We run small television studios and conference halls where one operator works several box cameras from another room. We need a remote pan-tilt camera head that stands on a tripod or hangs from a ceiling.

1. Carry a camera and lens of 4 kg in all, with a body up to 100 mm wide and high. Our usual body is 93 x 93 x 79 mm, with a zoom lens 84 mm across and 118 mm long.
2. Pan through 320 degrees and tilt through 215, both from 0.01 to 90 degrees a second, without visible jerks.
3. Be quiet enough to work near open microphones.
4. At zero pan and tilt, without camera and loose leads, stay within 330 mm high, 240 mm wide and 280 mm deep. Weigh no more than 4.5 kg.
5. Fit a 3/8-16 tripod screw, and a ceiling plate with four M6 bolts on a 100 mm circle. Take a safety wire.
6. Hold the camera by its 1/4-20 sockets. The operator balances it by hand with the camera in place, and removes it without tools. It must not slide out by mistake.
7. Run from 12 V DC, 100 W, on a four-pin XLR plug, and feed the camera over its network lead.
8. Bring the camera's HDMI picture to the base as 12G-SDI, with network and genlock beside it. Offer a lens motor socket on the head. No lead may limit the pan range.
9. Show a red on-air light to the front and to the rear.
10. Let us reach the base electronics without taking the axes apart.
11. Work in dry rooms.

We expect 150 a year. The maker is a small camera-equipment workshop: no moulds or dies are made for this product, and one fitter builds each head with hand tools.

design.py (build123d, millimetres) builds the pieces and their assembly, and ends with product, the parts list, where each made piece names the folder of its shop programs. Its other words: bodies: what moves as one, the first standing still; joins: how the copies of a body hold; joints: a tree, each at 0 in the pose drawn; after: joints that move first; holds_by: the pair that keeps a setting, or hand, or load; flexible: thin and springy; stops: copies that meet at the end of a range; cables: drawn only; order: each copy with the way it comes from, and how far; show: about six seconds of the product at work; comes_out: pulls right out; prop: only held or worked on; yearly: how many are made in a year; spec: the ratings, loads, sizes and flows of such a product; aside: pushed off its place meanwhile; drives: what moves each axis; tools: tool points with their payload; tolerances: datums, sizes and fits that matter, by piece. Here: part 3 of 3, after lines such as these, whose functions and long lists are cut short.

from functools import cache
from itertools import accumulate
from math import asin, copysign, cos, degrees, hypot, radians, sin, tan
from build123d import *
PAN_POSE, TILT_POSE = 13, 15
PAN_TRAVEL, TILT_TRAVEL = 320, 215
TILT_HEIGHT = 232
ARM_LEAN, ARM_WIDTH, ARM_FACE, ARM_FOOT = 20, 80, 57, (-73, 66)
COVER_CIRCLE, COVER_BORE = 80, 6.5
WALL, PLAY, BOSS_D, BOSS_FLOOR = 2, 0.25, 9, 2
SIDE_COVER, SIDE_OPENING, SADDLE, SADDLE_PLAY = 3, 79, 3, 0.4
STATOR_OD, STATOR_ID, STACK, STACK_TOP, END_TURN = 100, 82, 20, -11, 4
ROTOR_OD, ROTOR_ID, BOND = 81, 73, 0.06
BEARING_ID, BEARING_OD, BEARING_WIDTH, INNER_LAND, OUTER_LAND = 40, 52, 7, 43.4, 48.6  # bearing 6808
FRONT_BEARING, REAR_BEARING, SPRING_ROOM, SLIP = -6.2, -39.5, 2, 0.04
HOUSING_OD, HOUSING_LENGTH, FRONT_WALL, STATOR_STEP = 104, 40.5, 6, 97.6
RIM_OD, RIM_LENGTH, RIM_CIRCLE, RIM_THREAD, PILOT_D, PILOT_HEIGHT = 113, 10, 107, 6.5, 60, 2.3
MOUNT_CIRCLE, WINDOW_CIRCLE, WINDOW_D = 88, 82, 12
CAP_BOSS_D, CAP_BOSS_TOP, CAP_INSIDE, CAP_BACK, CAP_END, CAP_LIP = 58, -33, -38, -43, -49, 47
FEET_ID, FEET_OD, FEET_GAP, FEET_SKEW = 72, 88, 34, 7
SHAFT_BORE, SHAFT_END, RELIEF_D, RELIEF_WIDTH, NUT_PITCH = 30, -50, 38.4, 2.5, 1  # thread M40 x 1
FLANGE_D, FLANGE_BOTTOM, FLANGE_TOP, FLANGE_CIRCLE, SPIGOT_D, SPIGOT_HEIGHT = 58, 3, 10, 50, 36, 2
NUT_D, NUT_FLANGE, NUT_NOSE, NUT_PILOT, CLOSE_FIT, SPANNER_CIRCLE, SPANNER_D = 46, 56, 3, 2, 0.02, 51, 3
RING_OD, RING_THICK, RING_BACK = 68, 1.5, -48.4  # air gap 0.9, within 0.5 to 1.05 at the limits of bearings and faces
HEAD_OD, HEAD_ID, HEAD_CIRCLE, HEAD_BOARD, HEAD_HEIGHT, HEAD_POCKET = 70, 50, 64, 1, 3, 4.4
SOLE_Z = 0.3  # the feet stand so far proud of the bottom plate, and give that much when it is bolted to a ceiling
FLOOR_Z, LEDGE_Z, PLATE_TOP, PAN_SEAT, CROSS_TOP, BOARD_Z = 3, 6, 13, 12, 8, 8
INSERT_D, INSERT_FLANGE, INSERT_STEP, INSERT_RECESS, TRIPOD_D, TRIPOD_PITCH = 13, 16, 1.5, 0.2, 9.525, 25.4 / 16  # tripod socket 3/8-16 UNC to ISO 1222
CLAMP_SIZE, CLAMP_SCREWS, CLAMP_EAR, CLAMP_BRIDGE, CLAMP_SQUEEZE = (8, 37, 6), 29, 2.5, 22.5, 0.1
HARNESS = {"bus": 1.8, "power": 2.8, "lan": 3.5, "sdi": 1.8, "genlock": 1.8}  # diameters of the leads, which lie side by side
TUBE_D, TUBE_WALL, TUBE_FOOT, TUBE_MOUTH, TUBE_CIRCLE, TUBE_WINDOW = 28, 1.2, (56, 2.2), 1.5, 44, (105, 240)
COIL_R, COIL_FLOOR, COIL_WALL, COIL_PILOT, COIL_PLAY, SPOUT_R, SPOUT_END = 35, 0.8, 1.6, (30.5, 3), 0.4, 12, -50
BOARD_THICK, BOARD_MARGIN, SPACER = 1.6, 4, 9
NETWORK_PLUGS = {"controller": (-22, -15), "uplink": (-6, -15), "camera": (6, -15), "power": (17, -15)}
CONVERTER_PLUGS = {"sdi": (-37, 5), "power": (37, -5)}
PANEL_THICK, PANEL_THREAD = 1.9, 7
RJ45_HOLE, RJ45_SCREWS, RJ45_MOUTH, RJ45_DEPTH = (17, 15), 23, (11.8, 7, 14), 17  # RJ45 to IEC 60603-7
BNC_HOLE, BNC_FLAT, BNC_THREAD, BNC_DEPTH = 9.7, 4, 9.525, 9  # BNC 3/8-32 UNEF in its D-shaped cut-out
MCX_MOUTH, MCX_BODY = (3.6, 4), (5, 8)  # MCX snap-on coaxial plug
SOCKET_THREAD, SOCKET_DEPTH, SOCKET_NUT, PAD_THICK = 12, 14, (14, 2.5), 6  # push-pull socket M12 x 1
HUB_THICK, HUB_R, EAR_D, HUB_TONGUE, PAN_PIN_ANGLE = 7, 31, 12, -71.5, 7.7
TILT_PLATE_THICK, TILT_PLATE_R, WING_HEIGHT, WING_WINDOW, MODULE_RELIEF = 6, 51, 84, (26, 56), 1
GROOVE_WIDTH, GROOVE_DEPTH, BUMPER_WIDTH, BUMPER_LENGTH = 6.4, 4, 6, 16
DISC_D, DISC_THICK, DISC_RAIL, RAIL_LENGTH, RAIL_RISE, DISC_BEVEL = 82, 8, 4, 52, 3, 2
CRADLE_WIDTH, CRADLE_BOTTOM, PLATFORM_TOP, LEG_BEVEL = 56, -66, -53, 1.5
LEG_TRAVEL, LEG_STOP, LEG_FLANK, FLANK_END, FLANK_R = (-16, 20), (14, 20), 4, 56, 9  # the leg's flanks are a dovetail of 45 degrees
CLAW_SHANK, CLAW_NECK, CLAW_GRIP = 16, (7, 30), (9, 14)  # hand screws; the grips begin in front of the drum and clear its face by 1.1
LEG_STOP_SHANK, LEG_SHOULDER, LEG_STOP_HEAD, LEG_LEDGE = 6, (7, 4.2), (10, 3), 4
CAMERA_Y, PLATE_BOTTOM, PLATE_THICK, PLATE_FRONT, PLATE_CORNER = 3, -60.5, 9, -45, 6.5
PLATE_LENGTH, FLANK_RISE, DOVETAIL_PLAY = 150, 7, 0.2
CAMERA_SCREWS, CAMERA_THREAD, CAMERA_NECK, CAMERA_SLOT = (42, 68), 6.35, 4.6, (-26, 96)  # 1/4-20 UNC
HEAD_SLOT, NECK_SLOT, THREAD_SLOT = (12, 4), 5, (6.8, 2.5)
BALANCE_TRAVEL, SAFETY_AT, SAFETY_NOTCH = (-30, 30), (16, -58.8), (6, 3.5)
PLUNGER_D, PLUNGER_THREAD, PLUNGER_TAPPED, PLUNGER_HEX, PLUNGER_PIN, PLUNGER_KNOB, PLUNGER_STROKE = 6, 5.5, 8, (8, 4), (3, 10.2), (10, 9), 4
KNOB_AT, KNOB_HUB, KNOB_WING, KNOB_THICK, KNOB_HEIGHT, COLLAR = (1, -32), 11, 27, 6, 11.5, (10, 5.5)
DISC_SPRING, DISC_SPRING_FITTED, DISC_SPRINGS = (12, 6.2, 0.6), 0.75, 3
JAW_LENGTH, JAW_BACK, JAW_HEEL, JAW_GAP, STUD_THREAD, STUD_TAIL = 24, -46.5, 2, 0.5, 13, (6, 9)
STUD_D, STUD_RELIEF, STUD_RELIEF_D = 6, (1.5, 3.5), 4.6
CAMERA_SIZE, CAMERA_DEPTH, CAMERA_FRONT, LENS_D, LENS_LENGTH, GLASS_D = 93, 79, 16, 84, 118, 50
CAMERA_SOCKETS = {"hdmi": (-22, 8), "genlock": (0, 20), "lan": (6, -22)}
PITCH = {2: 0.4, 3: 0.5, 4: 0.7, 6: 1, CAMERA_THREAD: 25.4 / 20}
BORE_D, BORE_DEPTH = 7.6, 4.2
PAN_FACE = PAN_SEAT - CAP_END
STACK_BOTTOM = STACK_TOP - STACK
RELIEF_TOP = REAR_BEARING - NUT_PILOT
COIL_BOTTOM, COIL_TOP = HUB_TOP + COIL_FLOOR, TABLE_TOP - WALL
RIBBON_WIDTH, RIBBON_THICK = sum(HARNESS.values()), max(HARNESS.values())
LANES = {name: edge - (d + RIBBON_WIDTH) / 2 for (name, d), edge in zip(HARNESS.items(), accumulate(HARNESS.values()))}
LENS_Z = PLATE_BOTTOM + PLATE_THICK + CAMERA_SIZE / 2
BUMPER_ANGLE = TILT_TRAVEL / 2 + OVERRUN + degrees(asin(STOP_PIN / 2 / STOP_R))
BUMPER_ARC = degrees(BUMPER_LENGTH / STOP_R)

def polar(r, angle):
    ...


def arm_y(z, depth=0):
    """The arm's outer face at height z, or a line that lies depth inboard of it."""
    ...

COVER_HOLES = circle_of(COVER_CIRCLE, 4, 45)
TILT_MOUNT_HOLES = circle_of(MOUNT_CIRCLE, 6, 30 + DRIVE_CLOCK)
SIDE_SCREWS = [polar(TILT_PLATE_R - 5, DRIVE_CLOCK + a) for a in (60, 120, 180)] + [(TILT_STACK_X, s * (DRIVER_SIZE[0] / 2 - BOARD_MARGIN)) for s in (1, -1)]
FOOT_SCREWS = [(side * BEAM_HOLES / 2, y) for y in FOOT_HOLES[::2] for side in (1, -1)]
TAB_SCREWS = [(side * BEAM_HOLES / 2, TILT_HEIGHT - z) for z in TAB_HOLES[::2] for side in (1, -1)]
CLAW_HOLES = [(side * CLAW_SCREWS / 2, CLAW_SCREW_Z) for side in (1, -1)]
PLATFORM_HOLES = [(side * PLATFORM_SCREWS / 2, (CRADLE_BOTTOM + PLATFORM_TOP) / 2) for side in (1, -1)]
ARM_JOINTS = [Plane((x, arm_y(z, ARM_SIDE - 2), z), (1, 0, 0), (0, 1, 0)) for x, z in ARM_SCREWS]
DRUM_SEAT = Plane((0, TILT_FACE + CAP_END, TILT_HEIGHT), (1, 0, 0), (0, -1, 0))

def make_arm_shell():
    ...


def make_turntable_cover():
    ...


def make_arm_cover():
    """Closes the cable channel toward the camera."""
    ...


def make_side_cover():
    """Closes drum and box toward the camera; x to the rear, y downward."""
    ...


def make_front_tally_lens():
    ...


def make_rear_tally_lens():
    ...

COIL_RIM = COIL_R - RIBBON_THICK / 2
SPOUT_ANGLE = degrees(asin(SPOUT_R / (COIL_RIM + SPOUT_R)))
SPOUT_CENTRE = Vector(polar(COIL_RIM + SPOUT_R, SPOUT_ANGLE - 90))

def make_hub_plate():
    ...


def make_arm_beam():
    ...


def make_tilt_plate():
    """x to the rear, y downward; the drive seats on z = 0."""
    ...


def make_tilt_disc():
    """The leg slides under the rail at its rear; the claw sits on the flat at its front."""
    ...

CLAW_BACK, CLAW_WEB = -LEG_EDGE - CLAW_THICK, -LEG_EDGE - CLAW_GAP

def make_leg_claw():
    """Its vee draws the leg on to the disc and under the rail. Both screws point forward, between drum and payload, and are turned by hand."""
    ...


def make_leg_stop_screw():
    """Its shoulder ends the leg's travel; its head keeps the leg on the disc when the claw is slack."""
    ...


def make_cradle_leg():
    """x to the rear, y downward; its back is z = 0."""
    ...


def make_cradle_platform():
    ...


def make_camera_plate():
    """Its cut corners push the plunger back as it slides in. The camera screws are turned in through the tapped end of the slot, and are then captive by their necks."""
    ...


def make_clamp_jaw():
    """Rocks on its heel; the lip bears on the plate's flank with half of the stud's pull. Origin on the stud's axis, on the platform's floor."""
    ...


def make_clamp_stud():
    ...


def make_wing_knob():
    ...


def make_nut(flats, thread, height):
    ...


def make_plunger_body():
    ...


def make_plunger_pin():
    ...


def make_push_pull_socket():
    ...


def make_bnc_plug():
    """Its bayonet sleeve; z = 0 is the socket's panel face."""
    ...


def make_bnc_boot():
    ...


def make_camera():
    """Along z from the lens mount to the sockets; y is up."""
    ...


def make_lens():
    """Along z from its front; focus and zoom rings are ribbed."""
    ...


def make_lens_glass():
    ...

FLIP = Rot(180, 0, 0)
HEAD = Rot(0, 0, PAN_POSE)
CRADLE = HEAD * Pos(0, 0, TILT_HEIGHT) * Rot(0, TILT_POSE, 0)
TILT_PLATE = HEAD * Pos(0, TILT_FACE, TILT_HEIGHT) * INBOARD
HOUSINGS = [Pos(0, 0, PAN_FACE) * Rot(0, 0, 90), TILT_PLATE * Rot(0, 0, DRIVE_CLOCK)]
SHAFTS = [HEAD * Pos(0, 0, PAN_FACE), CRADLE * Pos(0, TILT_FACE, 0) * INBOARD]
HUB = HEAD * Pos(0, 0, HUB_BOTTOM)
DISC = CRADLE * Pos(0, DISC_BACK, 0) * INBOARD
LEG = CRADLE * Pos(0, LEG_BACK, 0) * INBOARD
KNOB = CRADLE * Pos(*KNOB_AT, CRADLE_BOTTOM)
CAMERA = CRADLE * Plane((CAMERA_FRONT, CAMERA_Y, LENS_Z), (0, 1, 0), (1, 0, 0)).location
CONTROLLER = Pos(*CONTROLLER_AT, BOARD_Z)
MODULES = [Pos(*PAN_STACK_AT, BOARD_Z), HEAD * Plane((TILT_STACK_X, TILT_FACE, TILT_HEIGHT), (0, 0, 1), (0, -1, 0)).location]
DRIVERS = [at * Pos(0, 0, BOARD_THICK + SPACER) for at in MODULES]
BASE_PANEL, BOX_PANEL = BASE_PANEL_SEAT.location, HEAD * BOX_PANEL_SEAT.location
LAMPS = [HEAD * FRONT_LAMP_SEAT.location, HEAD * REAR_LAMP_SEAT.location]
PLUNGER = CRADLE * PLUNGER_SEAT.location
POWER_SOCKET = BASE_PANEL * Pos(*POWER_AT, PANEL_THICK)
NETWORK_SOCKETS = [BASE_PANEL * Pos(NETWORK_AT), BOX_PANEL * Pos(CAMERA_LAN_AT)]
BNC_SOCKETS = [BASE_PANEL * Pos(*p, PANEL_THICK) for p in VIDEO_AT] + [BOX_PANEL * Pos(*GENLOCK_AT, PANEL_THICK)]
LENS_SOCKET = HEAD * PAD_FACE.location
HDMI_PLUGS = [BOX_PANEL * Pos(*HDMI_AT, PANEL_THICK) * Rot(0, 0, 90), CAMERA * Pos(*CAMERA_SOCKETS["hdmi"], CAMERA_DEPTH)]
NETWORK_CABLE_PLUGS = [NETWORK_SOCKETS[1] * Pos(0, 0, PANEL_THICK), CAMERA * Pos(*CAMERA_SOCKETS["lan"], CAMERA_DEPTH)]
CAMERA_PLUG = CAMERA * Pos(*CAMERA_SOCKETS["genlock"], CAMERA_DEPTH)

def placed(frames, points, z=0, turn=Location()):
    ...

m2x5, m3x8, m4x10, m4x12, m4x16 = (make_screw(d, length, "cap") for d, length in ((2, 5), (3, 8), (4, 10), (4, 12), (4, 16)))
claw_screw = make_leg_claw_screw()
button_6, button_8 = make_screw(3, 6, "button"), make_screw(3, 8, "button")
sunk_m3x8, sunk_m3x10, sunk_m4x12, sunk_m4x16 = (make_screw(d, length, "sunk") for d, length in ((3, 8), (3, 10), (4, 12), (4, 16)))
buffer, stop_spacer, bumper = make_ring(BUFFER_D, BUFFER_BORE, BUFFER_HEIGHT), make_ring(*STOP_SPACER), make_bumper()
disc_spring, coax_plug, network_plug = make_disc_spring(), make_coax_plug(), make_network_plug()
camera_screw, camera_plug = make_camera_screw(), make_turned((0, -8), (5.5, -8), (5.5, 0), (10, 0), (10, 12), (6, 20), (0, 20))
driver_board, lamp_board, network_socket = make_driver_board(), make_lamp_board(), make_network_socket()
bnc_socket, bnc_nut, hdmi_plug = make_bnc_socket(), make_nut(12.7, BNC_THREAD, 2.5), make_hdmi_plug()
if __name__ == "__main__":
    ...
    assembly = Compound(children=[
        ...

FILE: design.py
        *[at * button_6 for at in placed(NETWORK_SOCKETS, [(0, side * RJ45_SCREWS / 2) for side in (1, -1)], PANEL_THICK)],  # Network socket screw
        *[at * bnc_socket for at in BNC_SOCKETS],  # BNC socket
        *[at * Pos(0, 0, -PANEL_THICK) * FLIP * bnc_nut for at in BNC_SOCKETS],  # BNC nut
        *[at * Pos(0, 0, -BNC_DEPTH) * coax_plug for at in BNC_SOCKETS],  # Coax plug
        LENS_SOCKET * make_push_pull_socket(),  # Push-pull socket-1
        LENS_SOCKET * Pos(0, 0, -PAD_THICK) * FLIP * make_nut(SOCKET_NUT[0], SOCKET_THREAD, SOCKET_NUT[1]),  # Push-pull socket nut-1
        HUB * make_hub_plate(),  # Hub plate-1
        HEAD * make_arm_beam(),  # Arm beam-1
        *[at * sunk_m4x16 for at in placed(HUB, FOOT_SCREWS, 0, FLIP)],  # Beam screw, thread lock
        TILT_PLATE * make_tilt_plate(),  # Tilt plate-1
        *[at * sunk_m4x12 for at in placed(TILT_PLATE, TILT_MOUNT_HOLES + TAB_SCREWS, TILT_PLATE_THICK)],  # Tilt plate screw, thread lock
        *[TILT_PLATE * Pos(0, 0, TILT_PLATE_THICK - GROOVE_DEPTH) * Rot(0, 0, start) * bumper for start in (BUMPER_ANGLE, -BUMPER_ANGLE - BUMPER_ARC)],  # Tilt stop bumper
        HEAD * make_arm_shell(),  # Arm shell-1
        HEAD * make_turntable_cover(),  # Turntable cover-1
        HEAD * make_arm_cover(),  # Arm cover-1
        *[at * m3x8 for at in placed(HEAD * DRUM_SEAT.location, COVER_HOLES, BOSS_FLOOR) + placed(HEAD, COVER_HOLES, COIL_BOTTOM + BOSS_FLOOR) + [HEAD * j.offset(BOSS_FLOOR + 1).location for j in ARM_JOINTS]],  # Cover screw, thread lock
        TILT_PLATE * Pos(0, 0, TILT_PLATE_THICK) * make_side_cover(),  # Side cover-1
        *[at * sunk_m3x8 for at in placed(TILT_PLATE, SIDE_SCREWS, TILT_PLATE_THICK + SIDE_COVER)],  # Side cover screw
        *[at * lamp_board for at in LAMPS],  # Lamp board
        LAMPS[0] * make_front_tally_lens(),  # Front tally lens-1
        LAMPS[1] * make_rear_tally_lens(),  # Rear tally lens-1
        DISC * make_tilt_disc(),  # Tilt disc-1
        LEG * make_cradle_leg(),  # Cradle leg-1
        DISC * make_leg_claw(),  # Leg claw-1
        *[DISC * Location((CLAW_BACK, y, z), (0, -90, 0)) * claw_screw for y, z in CLAW_HOLES],  # Leg claw screw
        LEG * Pos(LEG_STOP) * make_leg_stop_screw(),  # Leg stop screw, thread lock-1
        *[at * m4x12 for at in placed(LEG, [(x, -z) for x, z in PLATFORM_HOLES], BORE_DEPTH, FLIP)],  # Cradle screw, thread lock
        CRADLE * make_cradle_platform(),  # Cradle platform-1
        PLUNGER * make_plunger_body(),  # Safety plunger-1
        PLUNGER * make_plunger_pin(),  # Safety plunger pin-1
        CRADLE * Pos(*KNOB_AT, PLATE_BOTTOM) * make_clamp_jaw(),  # Clamp jaw-1
        KNOB * make_clamp_stud(),  # Clamp stud-1
        *[KNOB * Pos(0, 0, -(k + 1 - k % 2) * DISC_SPRING_FITTED) * Rot(180 * (k % 2), 0, 0) * disc_spring for k in range(DISC_SPRINGS)],  # Disc spring
        KNOB * Pos(0, 0, -COLLAR[1]) * make_wing_knob(),  # Wing knob-1
        CRADLE * Pos(0, CAMERA_Y, PLATE_BOTTOM) * make_camera_plate(),  # Camera plate-1
        *[CRADLE * Pos(x, CAMERA_Y, PLATE_BOTTOM + HEAD_SLOT[1]) * camera_screw for x in CAMERA_SCREWS],  # Camera screw
        CAMERA * make_camera(),  # Camera-1
        CAMERA * Pos(0, 0, -LENS_LENGTH) * make_lens(),  # Lens-1
        CAMERA * Pos(0, 0, -LENS_LENGTH) * make_lens_glass(),  # Lens glass-1
        BNC_SOCKETS[2] * make_bnc_plug(),  # BNC plug-1
        BNC_SOCKETS[2] * make_bnc_boot(),  # BNC plug boot-1
        NETWORK_CABLE_PLUGS[0] * network_plug,  # Network plug-1
        NETWORK_CABLE_PLUGS[1] * network_plug,  # Camera network plug-1
        HDMI_PLUGS[0] * hdmi_plug,  # HDMI plug-1
        HDMI_PLUGS[1] * hdmi_plug,  # Camera HDMI plug-1
        CAMERA_PLUG * camera_plug,  # Camera plug-1
    ])

# ---------------------------------------------------------------- cables

# Where the keyed plugs stand on the boards
DRIVER_PLUGS = {"power": (-26.5, 12), "bus": (-17, 14.5), "motor": (-5.5, 12), "thermistor": (5, 14.5), "encoder": (13.5, 14.5), "front lamp": (22, 14.5),
                "rear lamp": (28, 14.5), "lens": (35.5, 0), "module": (28, -14.5)}
CONTROLLER_PLUGS = {"inlet": (19, 5), "tilt": (-9, 18), "pan": (2, 18), "network": (13, 18), "tilt bus": (-19, 20), "pan bus": (-19, 14.5), "ethernet": (-36.5, 0)}
LAMP_PADS = (0, -2.5)


def on(body, frame, *points):
    return [(body, (frame * Pos(*p)).position) for p in points]

def in_base(*points):
    return on("base", Location(), *points)


def in_arm(*points):
    return on("arm", HEAD, *points)


def plug(body, board, at, rise):
    """From a plug on a board straight up."""
    return on(body, board, (*at, BOARD_THICK), (*at, BOARD_THICK + rise))


def lead(d, *legs, bend=3.2):
    """A cable along straight legs whose corners are rounded to bend diameters."""
    bodies, points = zip(*[station for leg in legs for station in leg])
    runs = [b - a for a, b in zip(points, points[1:])]
    cuts = [0, *[bend * d * tan(radians(a.get_angle(b) / 2)) for a, b in zip(runs, runs[1:])], 0]
    room = [min(1, 0.99 * run.length / max(a + b, 0.01)) for run, a, b in zip(runs, cuts, cuts[1:])]
    through = [[bodies[0], points[0], runs[0].normalized()]]
    for k in range(1, len(runs)):
        cut, before, after = cuts[k] * min(room[k - 1], room[k]), runs[k - 1].normalized(), runs[k].normalized()
        through += [[bodies[k], points[k] - before * cut, before], [bodies[k], points[k] + after * cut, after]]
    through.append([bodies[-1], points[-1], runs[-1].normalized()])
    return {"d": d, "finish": "black rubber", "through": through}


def loop(d, *legs):
    """A cable that hangs in a smooth curve through its stations; the second and the last but one give the way out of its plugs."""
    bodies, points = zip(*[station for leg in legs for station in leg])
    ways = [(b - a).normalized() for a, b in zip(points, points[1:])]
    middle = [[bodies[k], points[k], (ways[k - 1] + ways[k]).normalized()] for k in range(2, len(points) - 2)]
    return {"d": d, "finish": "black rubber", "through": [[bodies[0], points[0], ways[0]], *middle, [bodies[-1], points[-1], ways[-1]]]}


def coil(name):
    """Up the harness tube, along a ramp on its wall out through the window, and clockwise round the coil to the spout."""
    lane, ramp, window = LANES[name], 22, 120
    z, wall, core = (COIL_BOTTOM + COIL_TOP) / 2 + lane, (TUBE_D - RIBBON_THICK) / 2 - TUBE_WALL, (TUBE_D + RIBBON_THICK) / 2
    first, last = degrees(ramp / wall), 3 * 360 + 90 - SPOUT_ANGLE - PAN_POSE
    start, steps = first + window, 36
    points = [(*polar(wall, degrees((ramp + lane) * cos(radians(a)) / wall) - first), z - (ramp + lane) * (1 - sin(radians(a)))) for a in range(0, 91, 18)]
    points += [(*polar(wall + (core - wall) * k / 5, -first - window * k / 5), z) for k in range(1, 5)]
    turns = [(*polar(core + (COIL_RIM - core) * k / steps, -start - (last - start) * k / steps), z) for k in range(steps + 1)]
    return in_base(*points, *turns[:steps // 2]) + on("arm", Location(), *turns[steps // 2:])


def harness(name, x):
    """From x behind the base clamp through the harness tube, the coil and the arm beam to the gap under the tilt housing."""
    lane, d, top = LANES[name], HARNESS[name], 174
    lie, low, riser = BOARD_Z + d * (1 - CLAMP_SQUEEZE) / 2, FLOOR_Z + d / 2, TUBE_D / 2 - TUBE_WALL - 1 - d
    z, depth = (COIL_BOTTOM + COIL_TOP) / 2 + lane, 19 + lane / cos(radians(ARM_LEAN))
    bend = [SPOUT_CENTRE + Vector(*polar(SPOUT_R, angle), z) for angle in (130, 155, 180)]
    return (in_base((x, lane, lie), (48, lane, lie), (30, lane, low), (riser, lane, low), (riser, lane, 26)) + coil(name)
            + in_arm(*bend, (0, arm_y(z, depth), z), (0, arm_y(top, depth - 2), top), (22, arm_y(top, depth - 2), top)))


def drive_leads(body, k, out, side):
    """Where motor, thermistor and encoder leads leave a drive, in the order of their plugs."""
    ends = STACK_BOTTOM - END_TURN
    return (on(body, HOUSINGS[k], (-1.2 * side, -42.6, ends), (-1.2 * side, -41.6, out)), on(body, HOUSINGS[k], (2 * side, -42.6, ends), (2 * side, -42.6, out)),
            on(body, HOUSINGS[k], (8 * side, -33.5, -45), (8 * side, -47, -45)))


def to_camera(name, out, rise=10):
    return on("slide", CAMERA, (*CAMERA_SOCKETS[name], CAMERA_DEPTH + out + rise), (*CAMERA_SOCKETS[name], CAMERA_DEPTH + out))


def to_tilt_driver(name, rise):
    return plug("arm", DRIVERS[1], DRIVER_PLUGS[name], rise)[::-1]


def to_pan_driver(name, rise):
    return plug("base", DRIVERS[0], DRIVER_PLUGS[name], rise)[::-1]


def from_controller(name, rise):
    return plug("base", CONTROLLER, CONTROLLER_PLUGS[name], rise)


def to_network(name, out):
    u, v = NETWORK_PLUGS[name]
    return on("base", MODULES[0], (u, v - 3 - out, 4.2), (u, v - 3, 4.2))


def to_converter(name, out):
    u, v = CONVERTER_PLUGS[name]
    return on("arm", MODULES[1], (u + copysign(3 + out, u), v, 4.2), (u + copysign(3, u), v, 4.2))


def behind(body, socket, depth, out):
    return on(body, socket, (0, 0, -depth), (0, 0, -depth - out))


PAN_MOTOR, PAN_THERMISTOR, PAN_ENCODER = drive_leads("base", 0, -47.8, 1)
TILT_MOTOR, TILT_THERMISTOR, TILT_ENCODER = drive_leads("arm", 1, -45.9, -1)

# Rails: 12 V 8.3 A from the XLR inlet, through the controller's 10 A fuse and polarity switch, to the pan driver (2.9 A at peak torque), the tilt driver
#   (2.9 A, and 1.4 A for lens motor, converter and lamps) and the network module (up to 3 A; it makes 54 V PoE+ for the camera).
#   The controller holds the sum to 8.3 A by limiting torque. Each driver makes 5 V 0.3 A and 3.3 V; the controller 3.3 V 0.3 A.
#   The supply lead ends in an XT30 plug (15 A), which fits only the inlet; the three outlets are JST VH (10 A) with like pins.
# Pan and tilt motor: 3.6 A at peak from the three-phase bridge of their driver, which measures to 4.1 A, by the motor lead; each thermistor and each encoder by its own lead to the same driver.
# The tilt driver feeds, each by a polyfuse of its own, the lens socket (1 A, 2 A plug, with an RS-485 line of its own), the converter (0.5 A, 1 A plug) and the tally lamps (0.2 A, 1 A plugs).
# The camera is fed and controlled by its network lead. No brakes, fan or stop button: the enable line in the drive bus switches both bridges off through a gate on each driver,
#   and the watchdog drops that line and restarts the controller, which leaves it low.
# The harness (power 2 x AWG 20 in PTFE, bus, network, two 75 ohm micro-coaxial lines) does not twist: in the coil it is laced into an upright ribbon 390 long, which makes 2.1 to 3.0 turns
# The leads to the camera are 330 to 360 long, enough for the ends of tilt and both slides. The loops in the base let the board tray down 50, so that its plugs are reached.
# The leads of the lamps and the lens socket have slack in the box, so that they are plugged in with the arm shell 40 short of home.
cables = [
    lead(4.5, behind("base", POWER_SOCKET, 19, 14.4), in_base((115, -67, 35), (68, -67, 37), (68, -39, 44)), from_controller("inlet", 34.4)[::-1]),
    lead(HARNESS["power"], from_controller("tilt", 32), in_base((106, -8, 41.6)), harness("power", 106), in_arm((42, -99, 186), (47, -108, 199)), to_tilt_driver("power", 26)),
    lead(HARNESS["bus"], from_controller("tilt bus", 24), in_base((96, -12, 33.6)), harness("bus", 96), in_arm((37, -103, 186), (50, -101, 205)), to_tilt_driver("bus", 14)),
    lead(HARNESS["lan"], to_network("camera", 12)[::-1], in_base((103, 13, 40), (82, 0.5, 40)), harness("lan", 82), in_arm((38, -95, 182.5), (68, -114, 186)),
         behind("arm", NETWORK_SOCKETS[1], RJ45_DEPTH - PANEL_THICK, 11)[::-1]),
    lead(HARNESS["sdi"], behind("base", BNC_SOCKETS[0], BNC_DEPTH + MCX_BODY[1], 8), in_base((119, 10, 30)), harness("sdi", 120), in_arm((34, -90, 178), (50, -79.2, 183)), to_converter("sdi", 9)),
    lead(HARNESS["genlock"], behind("base", BNC_SOCKETS[1], BNC_DEPTH + MCX_BODY[1], 14), in_base((116, 18, 48), (131, 14, 28)), harness("genlock", 131),
         in_arm((32, -87, 184), (72, -102, 192), (74, -120, 205), (72, -120, 245)), behind("arm", BNC_SOCKETS[2], BNC_DEPTH + MCX_BODY[1], 7)[::-1]),
    lead(4, from_controller("pan", 41), to_pan_driver("power", 30.4)),
    lead(3, from_controller("pan bus", 36), to_pan_driver("bus", 25.4)),
    lead(3, from_controller("network", 16), in_base((111, 2, 25.6)), to_network("power", 9)),
    lead(2.4, from_controller("ethernet", 18), in_base((59, -20, 29), (59, 8, 29), (72, 16, 29)), to_network("controller", 10)),
    lead(2.4, behind("base", NETWORK_SOCKETS[0], RJ45_DEPTH - PANEL_THICK, 9), in_base((112, 4, 53.5), (64, 4, 53.5), (64, 11, 34), (88, 9, 34)), to_network("uplink", 11)),
    lead(3, PAN_MOTOR, in_base((72, -1.2, 17), (76, 20, 42)), to_pan_driver("motor", 22)),
    lead(1.5, PAN_THERMISTOR, in_base((66, 2, 17), (82, 20, 34)), to_pan_driver("thermistor", 16)),
    lead(2.4, PAN_ENCODER, in_base((70, 12, 17), (92, 20, 38)), to_pan_driver("encoder", 18)),
    lead(3, TILT_MOTOR, in_arm((65, -121, 232)), to_tilt_driver("motor", 16)),
    lead(1.5, TILT_THERMISTOR, in_arm((61, -121, 240)), to_tilt_driver("thermistor", 14)),
    lead(2.4, TILT_ENCODER, in_arm((59.5, -120, 246)), to_tilt_driver("encoder", 1)[1:]),
    lead(1.5, on("arm", LAMPS[0], (*LAMP_PADS, 0), (*LAMP_PADS, -5.5)), in_arm(*[(-x, -99, TILT_HEIGHT + z) for x, z in (polar(55.5, a) for a in range(25, 150, 20))], (60, -118, 268)), to_tilt_driver("front lamp", 31)),
    lead(1.5, on("arm", LAMPS[1], (*LAMP_PADS, 0), (*LAMP_PADS, -9)), in_arm((79, -119, 275), (79, -119, 225), (68, -110, 225), (68, -106, 252)), to_tilt_driver("rear lamp", 16)),
    lead(2, on("arm", LENS_SOCKET, (0, -5, 1.5 - SOCKET_DEPTH), (0, -13, 1.5 - SOCKET_DEPTH)), in_arm(*[(-x, -86, TILT_HEIGHT + z) for x, z in (polar(56, a) for a in range(-15, 130, 20))], (55, -116, 277)), to_tilt_driver("lens", 28)),
    lead(2, plug("arm", DRIVERS[1], DRIVER_PLUGS["module"], 9), in_arm((82, -96.2, 281)), to_converter("power", 9)),
    loop(4, on("arm", HDMI_PLUGS[0], (0, 0, 32), (0, 0, 40)), in_arm((173, -74, 226), (197, -58, 218), (210, -38, 209), (218, -16, 200), (226, 22, 182), (208, 48, 162), (176, 26, 164), (156, -8, 186)), to_camera("hdmi", 32)),
    loop(3, on("arm", BNC_SOCKETS[2], (0, 0, 46), (0, 0, 50)), in_arm((166, -102, 261), (199, -80, 259), (218, -30, 245), (236, 15, 226), (226, 48, 196), (188, 42, 188), (155, 12, 204)), to_camera("genlock", 20)),
    loop(3.5, on("arm", NETWORK_CABLE_PLUGS[0], (0, 0, 29), (0, -5, 37)), in_arm((168, -96, 177), (185, -86, 147), (198, -72, 117), (196, -55, 98), (179, -40, 101), (170, -21, 115), (176, 10, 124), (178, 36, 132), (160, 36, 148)), to_camera("lan", 29)),
]

# ---------------------------------------------------------------- product


def made(folder, material, finish):
    return {"folder": folder, "material": material, "finish": finish}


def copies(name, first, last=None):
    return [f"{name}-{k}" for k in range(first, (last or first) + 1)]


def way(frame, z=1):
    return (frame * Pos(0, 0, z)).position - frame.position


def put(names, direction=None, travel=30):
    step = {"put": [names] if isinstance(names, str) else names}
    return step if direction is None else {**step, "from": direction, "travel": travel}


def thread(male, d, start, end, pitch=None, at=(0, 0)):
    return {"male": male, "d": d, "pitch": pitch or PITCH[d], "from": [*at, start], "to": [*at, end]}


def bearing(n):
    return [f"Bearing outer ring-{n}", f"Bearing inner ring-{n}"]


def drive_steps(n):
    front, rear, side = way(HOUSINGS[n - 1]), way(HOUSINGS[n - 1], -1), way(SHAFTS[n - 1] * Rot(0, 90, 0))
    return [
        put(f"Drive housing-{n}"), put(bearing(2 * n - 1), rear, 50), put(f"Bearing retainer-{n}", rear, 50), put(copies("Retainer screw, thread lock", 6 * n - 5, 6 * n), rear, 50),
        {"group": f"shaft {n}", "steps": [put(f"Drive shaft-{n}"), put(f"Dowel-{n}", front)]}, put(f"@shaft {n}", front, 60),
        {"put": [f"Shaft key-{n}"], "path": [side * 5, rear * 50]}, put(f"Motor stator-{n}", rear, 50),
        {"group": f"rotor {n}", "steps": [put(f"Rotor hub-{n}"), put(f"Motor rotor-{n}", front)]}, put(f"@rotor {n}", rear, 50), put(bearing(2 * n), rear),
        {"group": f"cap {n}", "steps": [put(f"Drive cap-{n}"), put(f"Wave spring-{n}", front), put(f"Lead grommet-{n}", rear), put(f"Encoder read head-{n}", rear), put(copies("Read head screw", 3 * n - 2, 3 * n), rear)]},
        put(f"@cap {n}", rear), put(copies("Drive cap screw, thread lock", 6 * n - 5, 6 * n), rear),
        {"group": f"nut {n}", "steps": [put(f"Lock nut-{n}"), put(f"Encoder ring-{n}", front)]}, put(f"@nut {n}", rear),
    ]


def fixed_half(n):
    return ([f"{name}-{n}" for name in ("Drive housing", "Drive cap", "Bearing retainer", "Motor stator", "Wave spring", "Lead grommet", "Encoder read head")] + copies("Drive cap screw, thread lock", 6 * n - 5, 6 * n)
            + copies("Retainer screw, thread lock", 6 * n - 5, 6 * n) + copies("Bearing outer ring", 2 * n - 1, 2 * n) + copies("Read head screw", 3 * n - 2, 3 * n))


def turning_half(n):
    return ([f"{name}-{n}" for name in ("Drive shaft", "Shaft key", "Rotor hub", "Motor rotor", "Lock nut", "Encoder ring", "Dowel")]
            + copies("Bearing inner ring", 2 * n - 1, 2 * n) + copies("Flange screw, thread lock", 6 * n - 5, 6 * n))


ALU, SHEET, STAINLESS, SATIN, ANODISED = "aluminium 6061-T6", "aluminium 5052-H32", "stainless steel 303", "#2a2a2c paint", "black anodised"
MOTOR = "frameless torque motor 100 x 20, 12 V, 1.0 Nm rated, 2.5 Nm peak, 3.6 A, with thermistor"
ENCODER, BEARING = "absolute inductive ring encoder 22 bit, 68 x 46, read all round, air gap 0.4 to 1.2, BiSS-C, 5 V", "ball bearing 6808-ZZ, 40 x 52 x 7"
ZOOM, BNC_PLUG = "zoom lens 24-105 mm f/4, L-mount", "BNC cable plug 75 ohm"
SAFETY_PLUNGER = "miniature indexing plunger M6 with pull knob, pin 3, stroke 4, spring 3 to 12 N"
HEAD_GRAMS, CAMERA_GRAMS = 3700, 585
ABOVE, BELOW, REAR, AHEAD = Vector(0, 0, 1), Vector(0, 0, -1), Vector(1, 0, 0), Vector(-1, 0, 0)
PAYLOAD_AT = (CRADLE * Pos(0, CAMERA_Y, LENS_Z)).position
TILT_AXIS, BOX_REAR, CRADLE_UP, CRADLE_REAR = way(TILT_PLATE), way(BOX_PANEL), way(CRADLE), way(CAMERA)


def fit(d, z, size, position=0.03, angle=90):
    return {"at": [*polar(d / 2, angle), z], "size": size, **({"position": position, "ra": 0.8} if position else {})}


def flat(d, z, place=0.03, angle=90):
    return {"at": [*polar(d / 2, angle), z], "place": place}


def drawing(datums, *features):
    return {"general": "ISO 2768-mK", "datums": datums, "features": list(features)}


def screw(name):
    return {"bought": name, "finish": "blackened steel"}


product = {
    "name": "Robotic pan-tilt camera head",
    "yearly": 150,
    "pieces": {
        "Base shell": made("base_shell", "PA12", SATIN),
        "Arm shell": made("arm_shell", "PA12", SATIN),
        "Turntable cover": made("turntable_cover", "PA12", SATIN),
        "Arm cover": made("arm_cover", "PA12", SATIN),
        "Side cover": made("side_cover", "PA12", SATIN),
        "Front tally lens": made("front_tally_lens", "PETG", "#b4b2b8 plastic"),
        "Rear tally lens": made("rear_tally_lens", "PETG", "#b4b2b8 plastic"),
        "Cable clamp": made("cable_clamp", "PA12", "grey plastic"),
        "Harness tube": made("harness_tube", "PA12", "grey plastic"),
        "Coil tray": made("coil_tray", "PA12", "grey plastic"),
        "Bottom plate": made("bottom_plate", ALU, ANODISED),
        "Board tray": made("board_tray", ALU, ANODISED),
        "Tripod insert": {**made("tripod_insert", STAINLESS, "stainless steel"), "threads": [thread(False, TRIPOD_D, INSERT_RECESS, CROSS_TOP - SOLE_Z, TRIPOD_PITCH)]},
        "Drive housing": made("drive_housing", ALU, "aluminium"),
        "Drive cap": made("drive_cap", ALU, "aluminium"),
        "Drive shaft": {**made("drive_shaft", "aluminium 7075-T6", "aluminium"), "threads": [thread(True, BEARING_ID, SHAFT_END, RELIEF_TOP - RELIEF_WIDTH, NUT_PITCH)]},
        "Rotor hub": made("rotor_hub", ALU, "aluminium"),
        # The lock nut is set with thread lock; it clamps both inner rings and the rotor hub against the shaft's shoulder
        "Lock nut": {**made("lock_nut", ALU, "aluminium"), "threads": [thread(False, BEARING_ID, SHAFT_END, REAR_BEARING - NUT_NOSE, NUT_PITCH)]},
        "Bearing retainer": made("bearing_retainer", SHEET, "aluminium"),
        "Hub plate": made("hub_plate", ALU, "aluminium"),
        "Arm beam": made("arm_beam", ALU, "aluminium"),
        "Tilt plate": made("tilt_plate", ALU, "aluminium"),
        "Tilt disc": made("tilt_disc", ALU, ANODISED),
        "Leg claw": made("leg_claw", ALU, ANODISED),
        "Cradle leg": made("cradle_leg", ALU, ANODISED),
        "Cradle platform": made("cradle_platform", ALU, ANODISED),
        "Camera plate": made("camera_plate", ALU, ANODISED),
        "Clamp jaw": {**made("clamp_jaw", ALU, ANODISED), "threads": [thread(False, STUD_D, JAW_GAP, PLATFORM_TOP - PLATE_BOTTOM)]},
        "Clamp stud": {**made("clamp_stud", STAINLESS, "stainless steel"), "threads": [thread(True, STUD_D, STUD_RELIEF[1], STUD_THREAD)]},
        "Wing knob": made("wing_knob", ALU, ANODISED),
        "Base panel": made("base_panel", SHEET, ANODISED),
        "Box panel": made("box_panel", SHEET, ANODISED),
        "Controller board": made("controller_board", "FR4", "green plastic"),
        "Driver board": made("driver_board", "FR4", "green plastic"),
        "Lamp board": made("lamp_board", "FR4", "white plastic"),
        "Motor stator": {"bought": MOTOR, "material": "electrical steel M270-35A", "finish": "copper", "grams": 300},
        "Motor rotor": {"bought": MOTOR, "material": "steel", "finish": "steel", "grams": 145},
        "Encoder read head": {"bought": ENCODER, "material": "FR4", "finish": "green plastic", "grams": 10},
        "Encoder ring": {"bought": ENCODER, "material": "steel", "finish": "blackened steel", "grams": 16},
        "Bearing outer ring": {"bought": BEARING, "material": "bearing steel 100Cr6", "finish": "steel", "grams": 21},
        "Bearing inner ring": {"bought": BEARING, "material": "bearing steel 100Cr6", "finish": "steel", "grams": 12},
        "Wave spring": {"bought": "wave spring washer for a 52 mm bearing, 51.6 x 45.6 x 0.6, 4 waves, free height 3.2, 160 N at 2.0", "material": "spring steel", "finish": "steel", "grams": 2.2, "flexible": True},
        "Disc spring": {"bought": "disc spring DIN EN 16983, 12 x 6.2 x 0.6, free height 0.95, 440 N at 0.75", "material": "stainless spring steel 301", "finish": "stainless steel", "grams": 0.4, "flexible": True},
        "Safety plunger": {"bought": SAFETY_PLUNGER, "material": STAINLESS, "finish": "stainless steel", "grams": 2.5, "threads": [thread(True, PLUNGER_D, 0, -PLUNGER_THREAD)]},
        "Safety plunger pin": {"bought": SAFETY_PLUNGER, "material": STAINLESS, "finish": "blackened steel", "grams": 5},
        "Lead grommet": {"bought": "slit rubber grommet for a 10 mm hole in a 5 mm wall", "material": "rubber NBR", "finish": "black rubber", "grams": 0.3},
        "Shaft key": {"bought": "parallel key DIN 6885 A 4x4x14", "material": "steel C45", "finish": "steel", "grams": 2},
        "Network module": {"bought": "Ethernet switch module with PoE+ source, 12 V in, 54 V 30 W out", "material": "FR4", "finish": "blue plastic", "grams": 26},
        "Converter module": {"bought": "HDMI to 12G-SDI converter module 12 V 3 W", "material": "FR4", "finish": "blue plastic", "grams": 22},
        "Power socket": {"bought": "XLR 4-pin male chassis connector, D size, 10 A", "material": "zinc", "finish": "blackened steel", "grams": 22},
        "Network socket": {"bought": "RJ45 panel socket with M3 brass inserts and an 8-way plug at its back", "material": "PBT-GF30", "finish": "black plastic", "grams": 7,
                           "threads": [thread(False, 3, 0, -5, at=(0, side * RJ45_SCREWS / 2)) for side in (1, -1)]},
        "BNC socket": {"bought": "BNC bulkhead socket 75 ohm, 12G, with an MCX jack at its back", "material": "brass", "finish": "chrome", "grams": 8, "threads": [thread(True, BNC_THREAD, 0, -6.5, 25.4 / 32)]},
        "BNC nut": {"bought": "panel nut 3/8-32 UNEF", "material": "brass", "finish": "chrome", "grams": 1.5, "threads": [thread(False, BNC_THREAD, 0, 2.5, 25.4 / 32)]},
        "Coax plug": {"bought": "MCX cable plug 75 ohm", "material": "brass", "finish": "brass", "grams": 1},
        "Push-pull socket": {"bought": "push-pull panel socket M12 x 1, 14 deep, 4-pin, leads to the side", "material": "brass", "finish": "chrome", "grams": 7, "threads": [thread(True, SOCKET_THREAD, 0, -10, 1)]},
        "Push-pull socket nut": {"bought": "slim panel nut M12x1", "material": "brass", "finish": "chrome", "grams": 1, "threads": [thread(False, SOCKET_THREAD, 0, 2.5, 1)]},
        "BNC plug": {"bought": BNC_PLUG, "material": "brass", "finish": "chrome", "grams": 10},
        "BNC plug boot": {"bought": BNC_PLUG, "material": "PVC", "finish": "black rubber", "grams": 2},
        "Network plug": {"bought": "RJ45 cable plug with boot", "material": "PVC", "finish": "black plastic", "grams": 4},
        "Camera network plug": {"bought": "RJ45 camera lead plug with boot", "material": "PVC", "finish": "black plastic", "grams": 4},
        "HDMI plug": {"bought": "HDMI type A cable plug", "material": "PVC", "finish": "black plastic", "grams": 6},
        "Camera HDMI plug": {"bought": "HDMI type A camera lead plug", "material": "PVC", "finish": "black plastic", "grams": 6},
        "Camera plug": {"bought": "moulded camera lead plug", "material": "PVC", "finish": "black plastic", "grams": 3},
        "Camera": {"bought": "box camera 93 x 93 x 79", "material": "aluminium", "finish": "#121213 paint", "grams": CAMERA_GRAMS,
                   "threads": [{"male": False, "d": CAMERA_THREAD, "pitch": 1.27, "from": [0, -CAMERA_SIZE / 2, x - CAMERA_FRONT], "to": [0, 6 - CAMERA_SIZE / 2, x - CAMERA_FRONT]} for x in CAMERA_SCREWS]},
        "Lens": {"bought": ZOOM, "material": "aluminium", "finish": "#0e0e0f plastic", "grams": 655, "prop": True},
        "Lens glass": {"bought": ZOOM, "material": "glass", "finish": "#1c1e24 plastic", "grams": 25, "prop": True},
        "Camera screw": {"bought": "captive camera screw 1/4-20 UNC x 9.5, neck 4.6", "material": "stainless steel 304", "finish": "stainless steel", "grams": 4,
                         "threads": [thread(True, CAMERA_THREAD, PLATE_THICK - HEAD_SLOT[1], 9.5)]},
        "Pan stop spacer": {"bought": "round steel spacer 7 x 4.3 x 4", "material": "steel", "finish": "zinc steel", "grams": 0.8},
        "Pan stop buffer": {"bought": "polyurethane sleeve 10 x 6.5 x 8, 90 Shore A", "material": "polyurethane rubber", "finish": "black rubber", "grams": 0.4},
        "Tilt stop bumper": {"bought": "polyurethane strip 6 x 4 x 16, 95 Shore A", "material": "polyurethane rubber", "finish": "black rubber", "grams": 0.5},
        "Stop pin": {"bought": "hardened dowel pin ISO 8734 5 m6 x 16", "material": "bearing steel 100Cr6", "finish": "steel", "grams": 2.5},
        "Board spacer": {"bought": "hexagon spacer M3 x 9, male-female", "material": "brass", "finish": "brass", "grams": 1.5, "threads": [thread(True, 3, 0, -6), thread(False, 3, SPACER, SPACER - 6)]},
        "Foot": {"bought": "FOOT 12x2"},
        "Shell insert": {"bought": "INSERT M3x5"},
        "Dowel": {"bought": "ISO2338 3x10"},
        "Power socket nut": {"bought": "ISO4032 M3"},
        "Leg stop screw, thread lock": {**made("leg_stop_screw", STAINLESS, "stainless steel"), "threads": [thread(True, 4, 0, -LEG_STOP_SHANK)]},
        "Leg claw screw": {**made("leg_claw_screw", STAINLESS, "stainless steel"), "threads": [thread(True, 4, 0, -CLAW_SHANK)]},
        "Read head screw": screw("ISO4762 M2x5"),
        **{name: screw("ISO4762 M3x8") for name in ("Drive cap screw, thread lock", "Cover screw, thread lock", "Cable clamp screw")},
        **{name: screw("ISO4762 M4x10") for name in ("Flange screw, thread lock", "Pan stop screw, thread lock")},
        "Cradle screw, thread lock": screw("ISO4762 M4x12"),
        "Pan drive screw, thread lock": screw("ISO4762 M4x16"),
        **{name: screw("ISO7380 M3x6") for name in ("Retainer screw, thread lock", "Board screw", "Network socket screw")},
        **{name: screw("ISO7380 M3x8") for name in ("Panel screw", "Power socket screw")},
        **{name: screw("ISO10642 M3x8") for name in ("Side cover screw", "Harness tube screw, thread lock")},
        "Base screw": screw("ISO10642 M3x10"),
        "Tilt plate screw, thread lock": screw("ISO10642 M4x12"),
        "Beam screw, thread lock": screw("ISO10642 M4x16"),
    },
    "bodies": {
        "base": ["Bottom plate-1"],
        "arm": [*turning_half(1), *fixed_half(2), "Hub plate-1", "Arm beam-1", "Tilt plate-1", "Arm shell-1", "Turntable cover-1", "Arm cover-1", "Side cover-1", "Box panel-1", "Converter module-1", "Driver board-2",
                "Front tally lens-1", "Rear tally lens-1", "Coil tray-1", "Network socket-2", "BNC socket-3", "BNC nut-3", "Coax plug-3", "BNC plug-1", "BNC plug boot-1", "Network plug-1", "HDMI plug-1",
                *copies("Dowel", 3, 6), *copies("Stop pin", 1, 2), *copies("Beam screw, thread lock", 1, 4), *copies("Tilt plate screw, thread lock", 1, 10), *copies("Tilt stop bumper", 1, 2), *copies("Cover screw, thread lock", 1, 12),
                *copies("Shell insert", 11, 14), *copies("Side cover screw", 1, 5), *copies("Lamp board", 1, 2), *copies("Board spacer", 5, 8), *copies("Board screw", 5, 8), *copies("Panel screw", 5, 6),
                *copies("Network socket screw", 3, 4), "Push-pull socket-1", "Push-pull socket nut-1"],
        "tilt output": [*turning_half(2), "Tilt disc-1", "Stop pin-3", "Leg claw-1", *copies("Leg claw screw", 1, 2), "Leg stop screw, thread lock-1"],
        "cradle": ["Cradle leg-1", "Cradle platform-1", "Safety plunger-1", "Clamp jaw-1", *copies("Cradle screw, thread lock", 1, 2)],
        "knob": ["Clamp stud-1", "Wing knob-1", *copies("Disc spring", 1, DISC_SPRINGS)],
        "plunger": ["Safety plunger pin-1"],
        "slide": ["Camera plate-1", "Camera-1", "Lens-1", "Lens glass-1", "Camera HDMI plug-1", "Camera network plug-1", "Camera plug-1", *copies("Camera screw", 1, 2)],
    },
    "joins": [
        ["Tripod insert-1", "Bottom plate-1", "press"], ["Clamp stud-1", "Wing knob-1", "press"], ["Stop pin-3", "Tilt disc-1", "press"],
        ["Pan stop buffer-1", "Pan stop screw, thread lock-1", "press"],
        *[[f"Foot-{k}", "Bottom plate-1" if k < 5 else "Board tray-1", "glue"] for k in range(1, 7)],
        # The knurled inserts are melted in
        *[[insert, "Base shell-1", "press"] for insert in copies("Shell insert", 1, 10)],
        *[[insert, "Arm shell-1", "press"] for insert in copies("Shell insert", 11, 14)],
        *[[f"{a}-{n}", f"{b}-{n}", how] for n in (1, 2) for a, b, how in (("Motor stator", "Drive housing", "glue"), ("Motor rotor", "Rotor hub", "glue"), ("Encoder ring", "Lock nut", "glue"), ("Dowel", "Drive shaft", "press"))],
        *[[pin, "Hub plate-1", "press"] for pin in copies("Dowel", 3, 4) + copies("Stop pin", 1, 2)],
        *[[pin, "Tilt plate-1", "press"] for pin in copies("Dowel", 5, 6)],
        *[[bumper, "Tilt plate-1", "glue"] for bumper in copies("Tilt stop bumper", 1, 2)],
        # The tally lenses are set in silicone, and are prised out to change a lamp board
        ["Front tally lens-1", "Arm shell-1", "glue"], ["Rear tally lens-1", "Arm shell-1", "glue"],
        ["Push-pull socket nut-1", "Arm shell-1", "glue"],
        # The BNC plug holds by its bayonet, the network plugs by their latches, the others by their contact springs
        ["BNC plug-1", "BNC socket-3", "press"], ["Network plug-1", "Network socket-2", "press"], ["HDMI plug-1", "Converter module-1", "press"],
        *[[f"Coax plug-{k}", f"BNC socket-{k}", "press"] for k in (1, 2, 3)],
        *[[plug, "Camera-1", "press"] for plug in ("Camera HDMI plug-1", "Camera network plug-1", "Camera plug-1")],
    ],
    "joints": [
        # Pan and tilt ranges are the controller's; OVERRUN past each end a hardened pin meets a polyurethane buffer
        {"name": "pan", "type": "hinge", "on": "base", "moves": "arm", "at": [0, 0, PAN_FACE], "axis": [0, 0, 1], "range": [-PAN_TRAVEL / 2 - PAN_POSE, PAN_TRAVEL / 2 - PAN_POSE]},
        {"name": "tilt", "type": "hinge", "on": "arm", "moves": "tilt output", "at": TILT_PLATE.position, "axis": TILT_AXIS, "range": [-TILT_TRAVEL / 2 - TILT_POSE, TILT_TRAVEL / 2 - TILT_POSE]},
        {"name": "height", "type": "slide", "on": "tilt output", "moves": "cradle", "at": LEG.position, "axis": CRADLE_UP, "range": list(LEG_TRAVEL), "holds_by": ["Leg claw-1", "Cradle leg-1"]},
        {"name": "clamp", "type": "screw", "on": "cradle", "moves": "knob", "at": KNOB.position, "axis": CRADLE_UP, "pitch": PITCH[STUD_D], "range": [-360 * (STUD_THREAD + CRADLE_BOTTOM - PLATE_BOTTOM) / PITCH[STUD_D], 0], "comes_out": True},
        {"name": "balance", "type": "slide", "on": "cradle", "moves": "slide", "at": (CRADLE * Pos(0, CAMERA_Y, PLATE_BOTTOM)).position, "axis": CRADLE_REAR, "range": list(BALANCE_TRAVEL),
         "after": {"clamp": -360}, "holds_by": ["Clamp jaw-1", "Camera plate-1"]},
        # With the plunger pulled against its spring, the plate slides out at either end with the camera on it
        {"name": "release", "type": "slide", "on": "cradle", "moves": "plunger", "at": PLUNGER.position, "axis": TILT_AXIS, "range": [0, PLUNGER_STROKE], "holds_by": ["Safety plunger-1", "Safety plunger pin-1"]},
    ],
    "stops": [{"joint": "balance", "at": end, "between": ["Camera plate-1", "Safety plunger pin-1"]} for end in BALANCE_TRAVEL]
             + [{"joint": "height", "at": end, "between": ["Cradle leg-1", "Leg stop screw, thread lock-1"]} for end in LEG_TRAVEL],
    "drives": [{"joint": joint, "by": [f"Motor stator-{n}", f"Motor rotor-{n}"], "rated": 1.0, "peak": 2.5, "speed": 90, "brake": False} for n, joint in ((1, "pan"), (2, "tilt"))],
    # The rated 4 kg include camera and lens, and are balanced about the tilt axis: plate and slot take them up to 58 further back, the leg 20 up or 16 down.
    # What then reaches further than 139 from the axis would meet the turntable, and needs narrower tilt limits in the controller
    "tools": [{"on": "Camera plate-1", "at": PAYLOAD_AT, "payload_kg": 4}],
    "tolerances": {
        "Drive housing": drawing([[MOUNT_CIRCLE / 2 + 5, 0, 0], [PILOT_D / 2, 0, 1]], fit(BEARING_OD, -2, "H6"), fit(STATOR_OD + BOND, STACK_BOTTOM, "H7"), fit(PILOT_D - SLIP, 1, "h7", None),
                                 flat(OUTER_LAND + 1.5, FRONT_BEARING + BEARING_WIDTH), flat(RIM_CIRCLE, -HOUSING_LENGTH)),
        "Drive cap": drawing([[0, RIM_CIRCLE / 2, -HOUSING_LENGTH], [(STATOR_OD + BOND - SLIP) / 2, 0, CAP_INSIDE - 1.5]], fit(BEARING_OD, CAP_BOSS_TOP - 3, "H6"),
                             fit(STATOR_OD + BOND - SLIP, CAP_INSIDE - 1.5, [0, 0.03], None), fit(FEET_OD - SLIP, CAP_BACK - 3, "h8", None, 45),
                             flat(HEAD_ID + 4, CAP_BACK), flat(OUTER_LAND + 1.5, REAR_BEARING - SPRING_ROOM, 0.05)),
        "Drive shaft": drawing([[0, FLANGE_D / 2 - 9, FLANGE_TOP], [(SPIGOT_D - SLIP) / 2, 0, FLANGE_TOP + 0.6]], fit(BEARING_ID, FRONT_BEARING + 3, "js6"), fit(SPIGOT_D - SLIP, FLANGE_TOP + 0.6, "h7", None)),
        "Rotor hub": drawing([[0, INNER_LAND / 2 - 0.5, FRONT_BEARING], [0, (BEARING_ID + SLIP) / 2, STACK_TOP]], fit(BEARING_ID + SLIP, STACK_TOP, "H7", None),
                             fit(ROTOR_ID - BOND, STACK_TOP - STACK / 2, "h7"), flat(INNER_LAND - 1, REAR_BEARING + BEARING_WIDTH)),
        "Lock nut": drawing([[0, INNER_LAND / 2 - 0.5, REAR_BEARING], [0, (BEARING_ID + CLOSE_FIT) / 2, RELIEF_TOP]], fit(BEARING_ID + CLOSE_FIT, RELIEF_TOP, "H7", None),
                            fit(NUT_D - CLOSE_FIT, RING_BACK + 1, "h7", 0.02), flat(NUT_D + 1, RING_BACK, angle=45)),
        "Hub plate": drawing([[0, HUB_R - 1, 0], [0, SPIGOT_D / 2, 1.5]], fit(SPIGOT_D, 1.5, "H7", None)),
        "Tilt disc": drawing([[0, DISC_D / 2 - 5, 0], [0, SPIGOT_D / 2, 1.5]], fit(SPIGOT_D, 1.5, "H7", None)),
        "Tilt plate": drawing([[0, PILOT_D / 2 + 3, 0], [0, PILOT_D / 2, 1.5]], fit(PILOT_D, 1.5, "H7", None)),
        "Bottom plate": drawing([[*polar(COVER_CIRCLE / 2, 135), PAN_SEAT], [*polar(FEET_OD / 2, 135), PAN_SEAT + 0.5]], fit(FEET_OD, PAN_SEAT + 0.5, "H9", None, 135)),
    },
    "cables": cables,
    "order": [
        put("Bottom plate-1"), put("Tripod insert-1", ABOVE), put(copies("Foot", 1, 4), BELOW),
        # The harness is laid in its channel, and its plugs are passed one by one up through the tube, and then through the pan shaft
        put("Harness tube-1", ABOVE), put(copies("Harness tube screw, thread lock", 1, 3), ABOVE), put("Cable clamp-1", ABOVE), put(copies("Cable clamp screw", 1, 2), ABOVE),
        {"group": "pan drive", "steps": drive_steps(1) + [put(name, ABOVE) for name in ("Pan stop spacer-1", "Pan stop screw, thread lock-1", "Pan stop buffer-1")]}, put("@pan drive", ABOVE, 90), put(copies("Pan drive screw, thread lock", 1, 4), BELOW),
        {"group": "base shell", "steps": [put("Base shell-1"), put(copies("Shell insert", 1, 6), BELOW), put(copies("Shell insert", 7, 10), REAR)]}, put("@base shell", ABOVE, 80), put(copies("Base screw", 1, 2), BELOW),
        {"group": "base panel", "steps": [put("Base panel-1"), put(["Power socket-1", *copies("BNC socket", 1, 2)], REAR), put("Network socket-1", AHEAD),
                                          put(copies("Power socket screw", 1, 2) + copies("Network socket screw", 1, 2), REAR), put(copies("Power socket nut", 1, 2) + copies("BNC nut", 1, 2), AHEAD)]},
        put("@base panel", REAR), put(copies("Panel screw", 1, 4), REAR), put(copies("Coax plug", 1, 2), AHEAD, 10),
        {"group": "arm frame", "steps": [put("Hub plate-1"), put(copies("Stop pin", 1, 2), BELOW), put(copies("Dowel", 3, 4), ABOVE), put("Arm beam-1", ABOVE), put(copies("Beam screw, thread lock", 1, 4), BELOW)]},
        put("@arm frame", ABOVE), put(copies("Flange screw, thread lock", 1, 6), ABOVE), put("Coil tray-1", ABOVE),

        # The coil is wound in its tray with the pan axis at mid-travel
        {"group": "tilt unit", "steps": [
            put("Tilt plate-1"), put(copies("Dowel", 5, 6), -TILT_AXIS), put(copies("Tilt stop bumper", 1, 2), TILT_AXIS),
            {"group": "tilt drive", "steps": drive_steps(2)}, put("@tilt drive", -TILT_AXIS), put(copies("Tilt plate screw, thread lock", 1, 6), TILT_AXIS),
            put("Converter module-1", -TILT_AXIS, 60), put(copies("Board spacer", 5, 8), -TILT_AXIS, 60), put("Driver board-2", -TILT_AXIS, 60), put(copies("Board screw", 5, 8), -TILT_AXIS, 60),
            {"group": "box panel", "steps": [put("Box panel-1"), put("BNC socket-3", BOX_REAR), put(["Network socket-2", "BNC nut-3"], -BOX_REAR),
                                             put(copies("Network socket screw", 3, 4), BOX_REAR)]},
            put("@box panel", BOX_REAR), put(copies("Panel screw", 5, 6), BOX_REAR)]},
        put("@tilt unit", TILT_AXIS, 100), put(copies("Tilt plate screw, thread lock", 7, 10), TILT_AXIS), put("Coax plug-3", -BOX_REAR, 10),
        put("Turntable cover-1", ABOVE, 40), put(copies("Cover screw, thread lock", 5, 8), ABOVE),
        # The lens socket is turned into its trapped nut on the bench, and its lead is then soldered on from inside
        {"group": "arm shell", "steps": [put("Arm shell-1"), put(copies("Shell insert", 11, 14), TILT_AXIS), put("Push-pull socket nut-1", way(LENS_SOCKET, -1), 12), put("Push-pull socket-1", way(LENS_SOCKET)),
                                         put("Lamp board-1", way(LAMPS[0])), put("Front tally lens-1", way(LAMPS[0])), put("Lamp board-2", ABOVE), put("Rear tally lens-1", ABOVE)]},
        put("@arm shell", -TILT_AXIS, 80), put(copies("Cover screw, thread lock", 1, 4), -TILT_AXIS), put("Arm cover-1", TILT_AXIS), put(copies("Cover screw, thread lock", 9, 12), TILT_AXIS),
        put("Side cover-1", TILT_AXIS), put(copies("Side cover screw", 1, 5), TILT_AXIS),
        {"group": "tilt disc", "steps": [put("Tilt disc-1"), put("Stop pin-3", -TILT_AXIS)]}, put("@tilt disc", TILT_AXIS), put(copies("Flange screw, thread lock", 7, 12), TILT_AXIS),
        {"group": "cradle", "steps": [put("Cradle leg-1"), put("Cradle platform-1", TILT_AXIS), put(copies("Cradle screw, thread lock", 1, 2), -TILT_AXIS), put("Clamp jaw-1", CRADLE_UP),
                                      {"group": "knob", "steps": [put("Wing knob-1"), put("Clamp stud-1", CRADLE_UP), *[put(f"Disc spring-{k}", CRADLE_UP) for k in range(DISC_SPRINGS, 0, -1)]]},
                                      put("@knob", -CRADLE_UP), put(["Safety plunger-1", "Safety plunger pin-1"], TILT_AXIS)]},
        {"put": ["@cradle"], "path": [CRADLE_REAR * -5, TILT_AXIS * 30]}, put("Leg stop screw, thread lock-1", TILT_AXIS), put("Leg claw-1", -CRADLE_REAR), put(copies("Leg claw screw", 1, 2), -CRADLE_REAR),
        {"group": "board tray", "steps": [put("Board tray-1"), put(copies("Foot", 5, 6), BELOW), put(["Controller board-1", "Network module-1"], ABOVE),
                                          put(copies("Board spacer", 1, 4) + copies("Board screw", 9, 12), ABOVE), put("Driver board-1", ABOVE), put(copies("Board screw", 1, 4), ABOVE)]},
        put("@board tray", BELOW, 50), put(copies("Base screw", 3, 8), BELOW),
        {"group": "payload", "steps": [put("Camera plate-1"), *[{"put": [f"Camera screw-{k}"], "path": [CRADLE_REAR * (CAMERA_SLOT[0] - CAMERA_SCREWS[k - 1]), CRADLE_UP * -15]} for k in (2, 1)],
                                       put("Camera-1", CRADLE_UP), put(["Lens-1", "Lens glass-1"], -CRADLE_REAR)]},
        {**put("@payload", -CRADLE_REAR, PLATE_LENGTH), "aside": {"Safety plunger pin-1": TILT_AXIS * PLUNGER_STROKE}},
        put(["Camera HDMI plug-1", "Camera network plug-1", "Camera plug-1"], CRADLE_REAR), put(["BNC plug-1", "BNC plug boot-1"], BOX_REAR), put(["Network plug-1", "HDMI plug-1"], BOX_REAR),
    ],
    "show": [{"move": {"pan": 70, "tilt": -34}, "seconds": 1.2}, {"light": True, "seconds": 0.2}, {"move": {"pan": -100, "tilt": -14}, "seconds": 2.9},
             {"move": {"pan": -45, "tilt": 40}, "seconds": 1}, {"move": {"pan": 0, "tilt": 0}, "seconds": 0.8}],
    "spec": {"size": [None, None, 295], "grams": HEAD_GRAMS + CAMERA_GRAMS, "volts": 12, "watts": 100, "mates": [["Tripod insert-1", "3/8-16"], ["Bottom plate-1", "PCD 100"]],
             "loads": [{"on": "Camera plate-1", "newtons": 40, "way": weight, "at": PAYLOAD_AT} for weight in (BELOW, ABOVE)]},  # standing and hanging
}
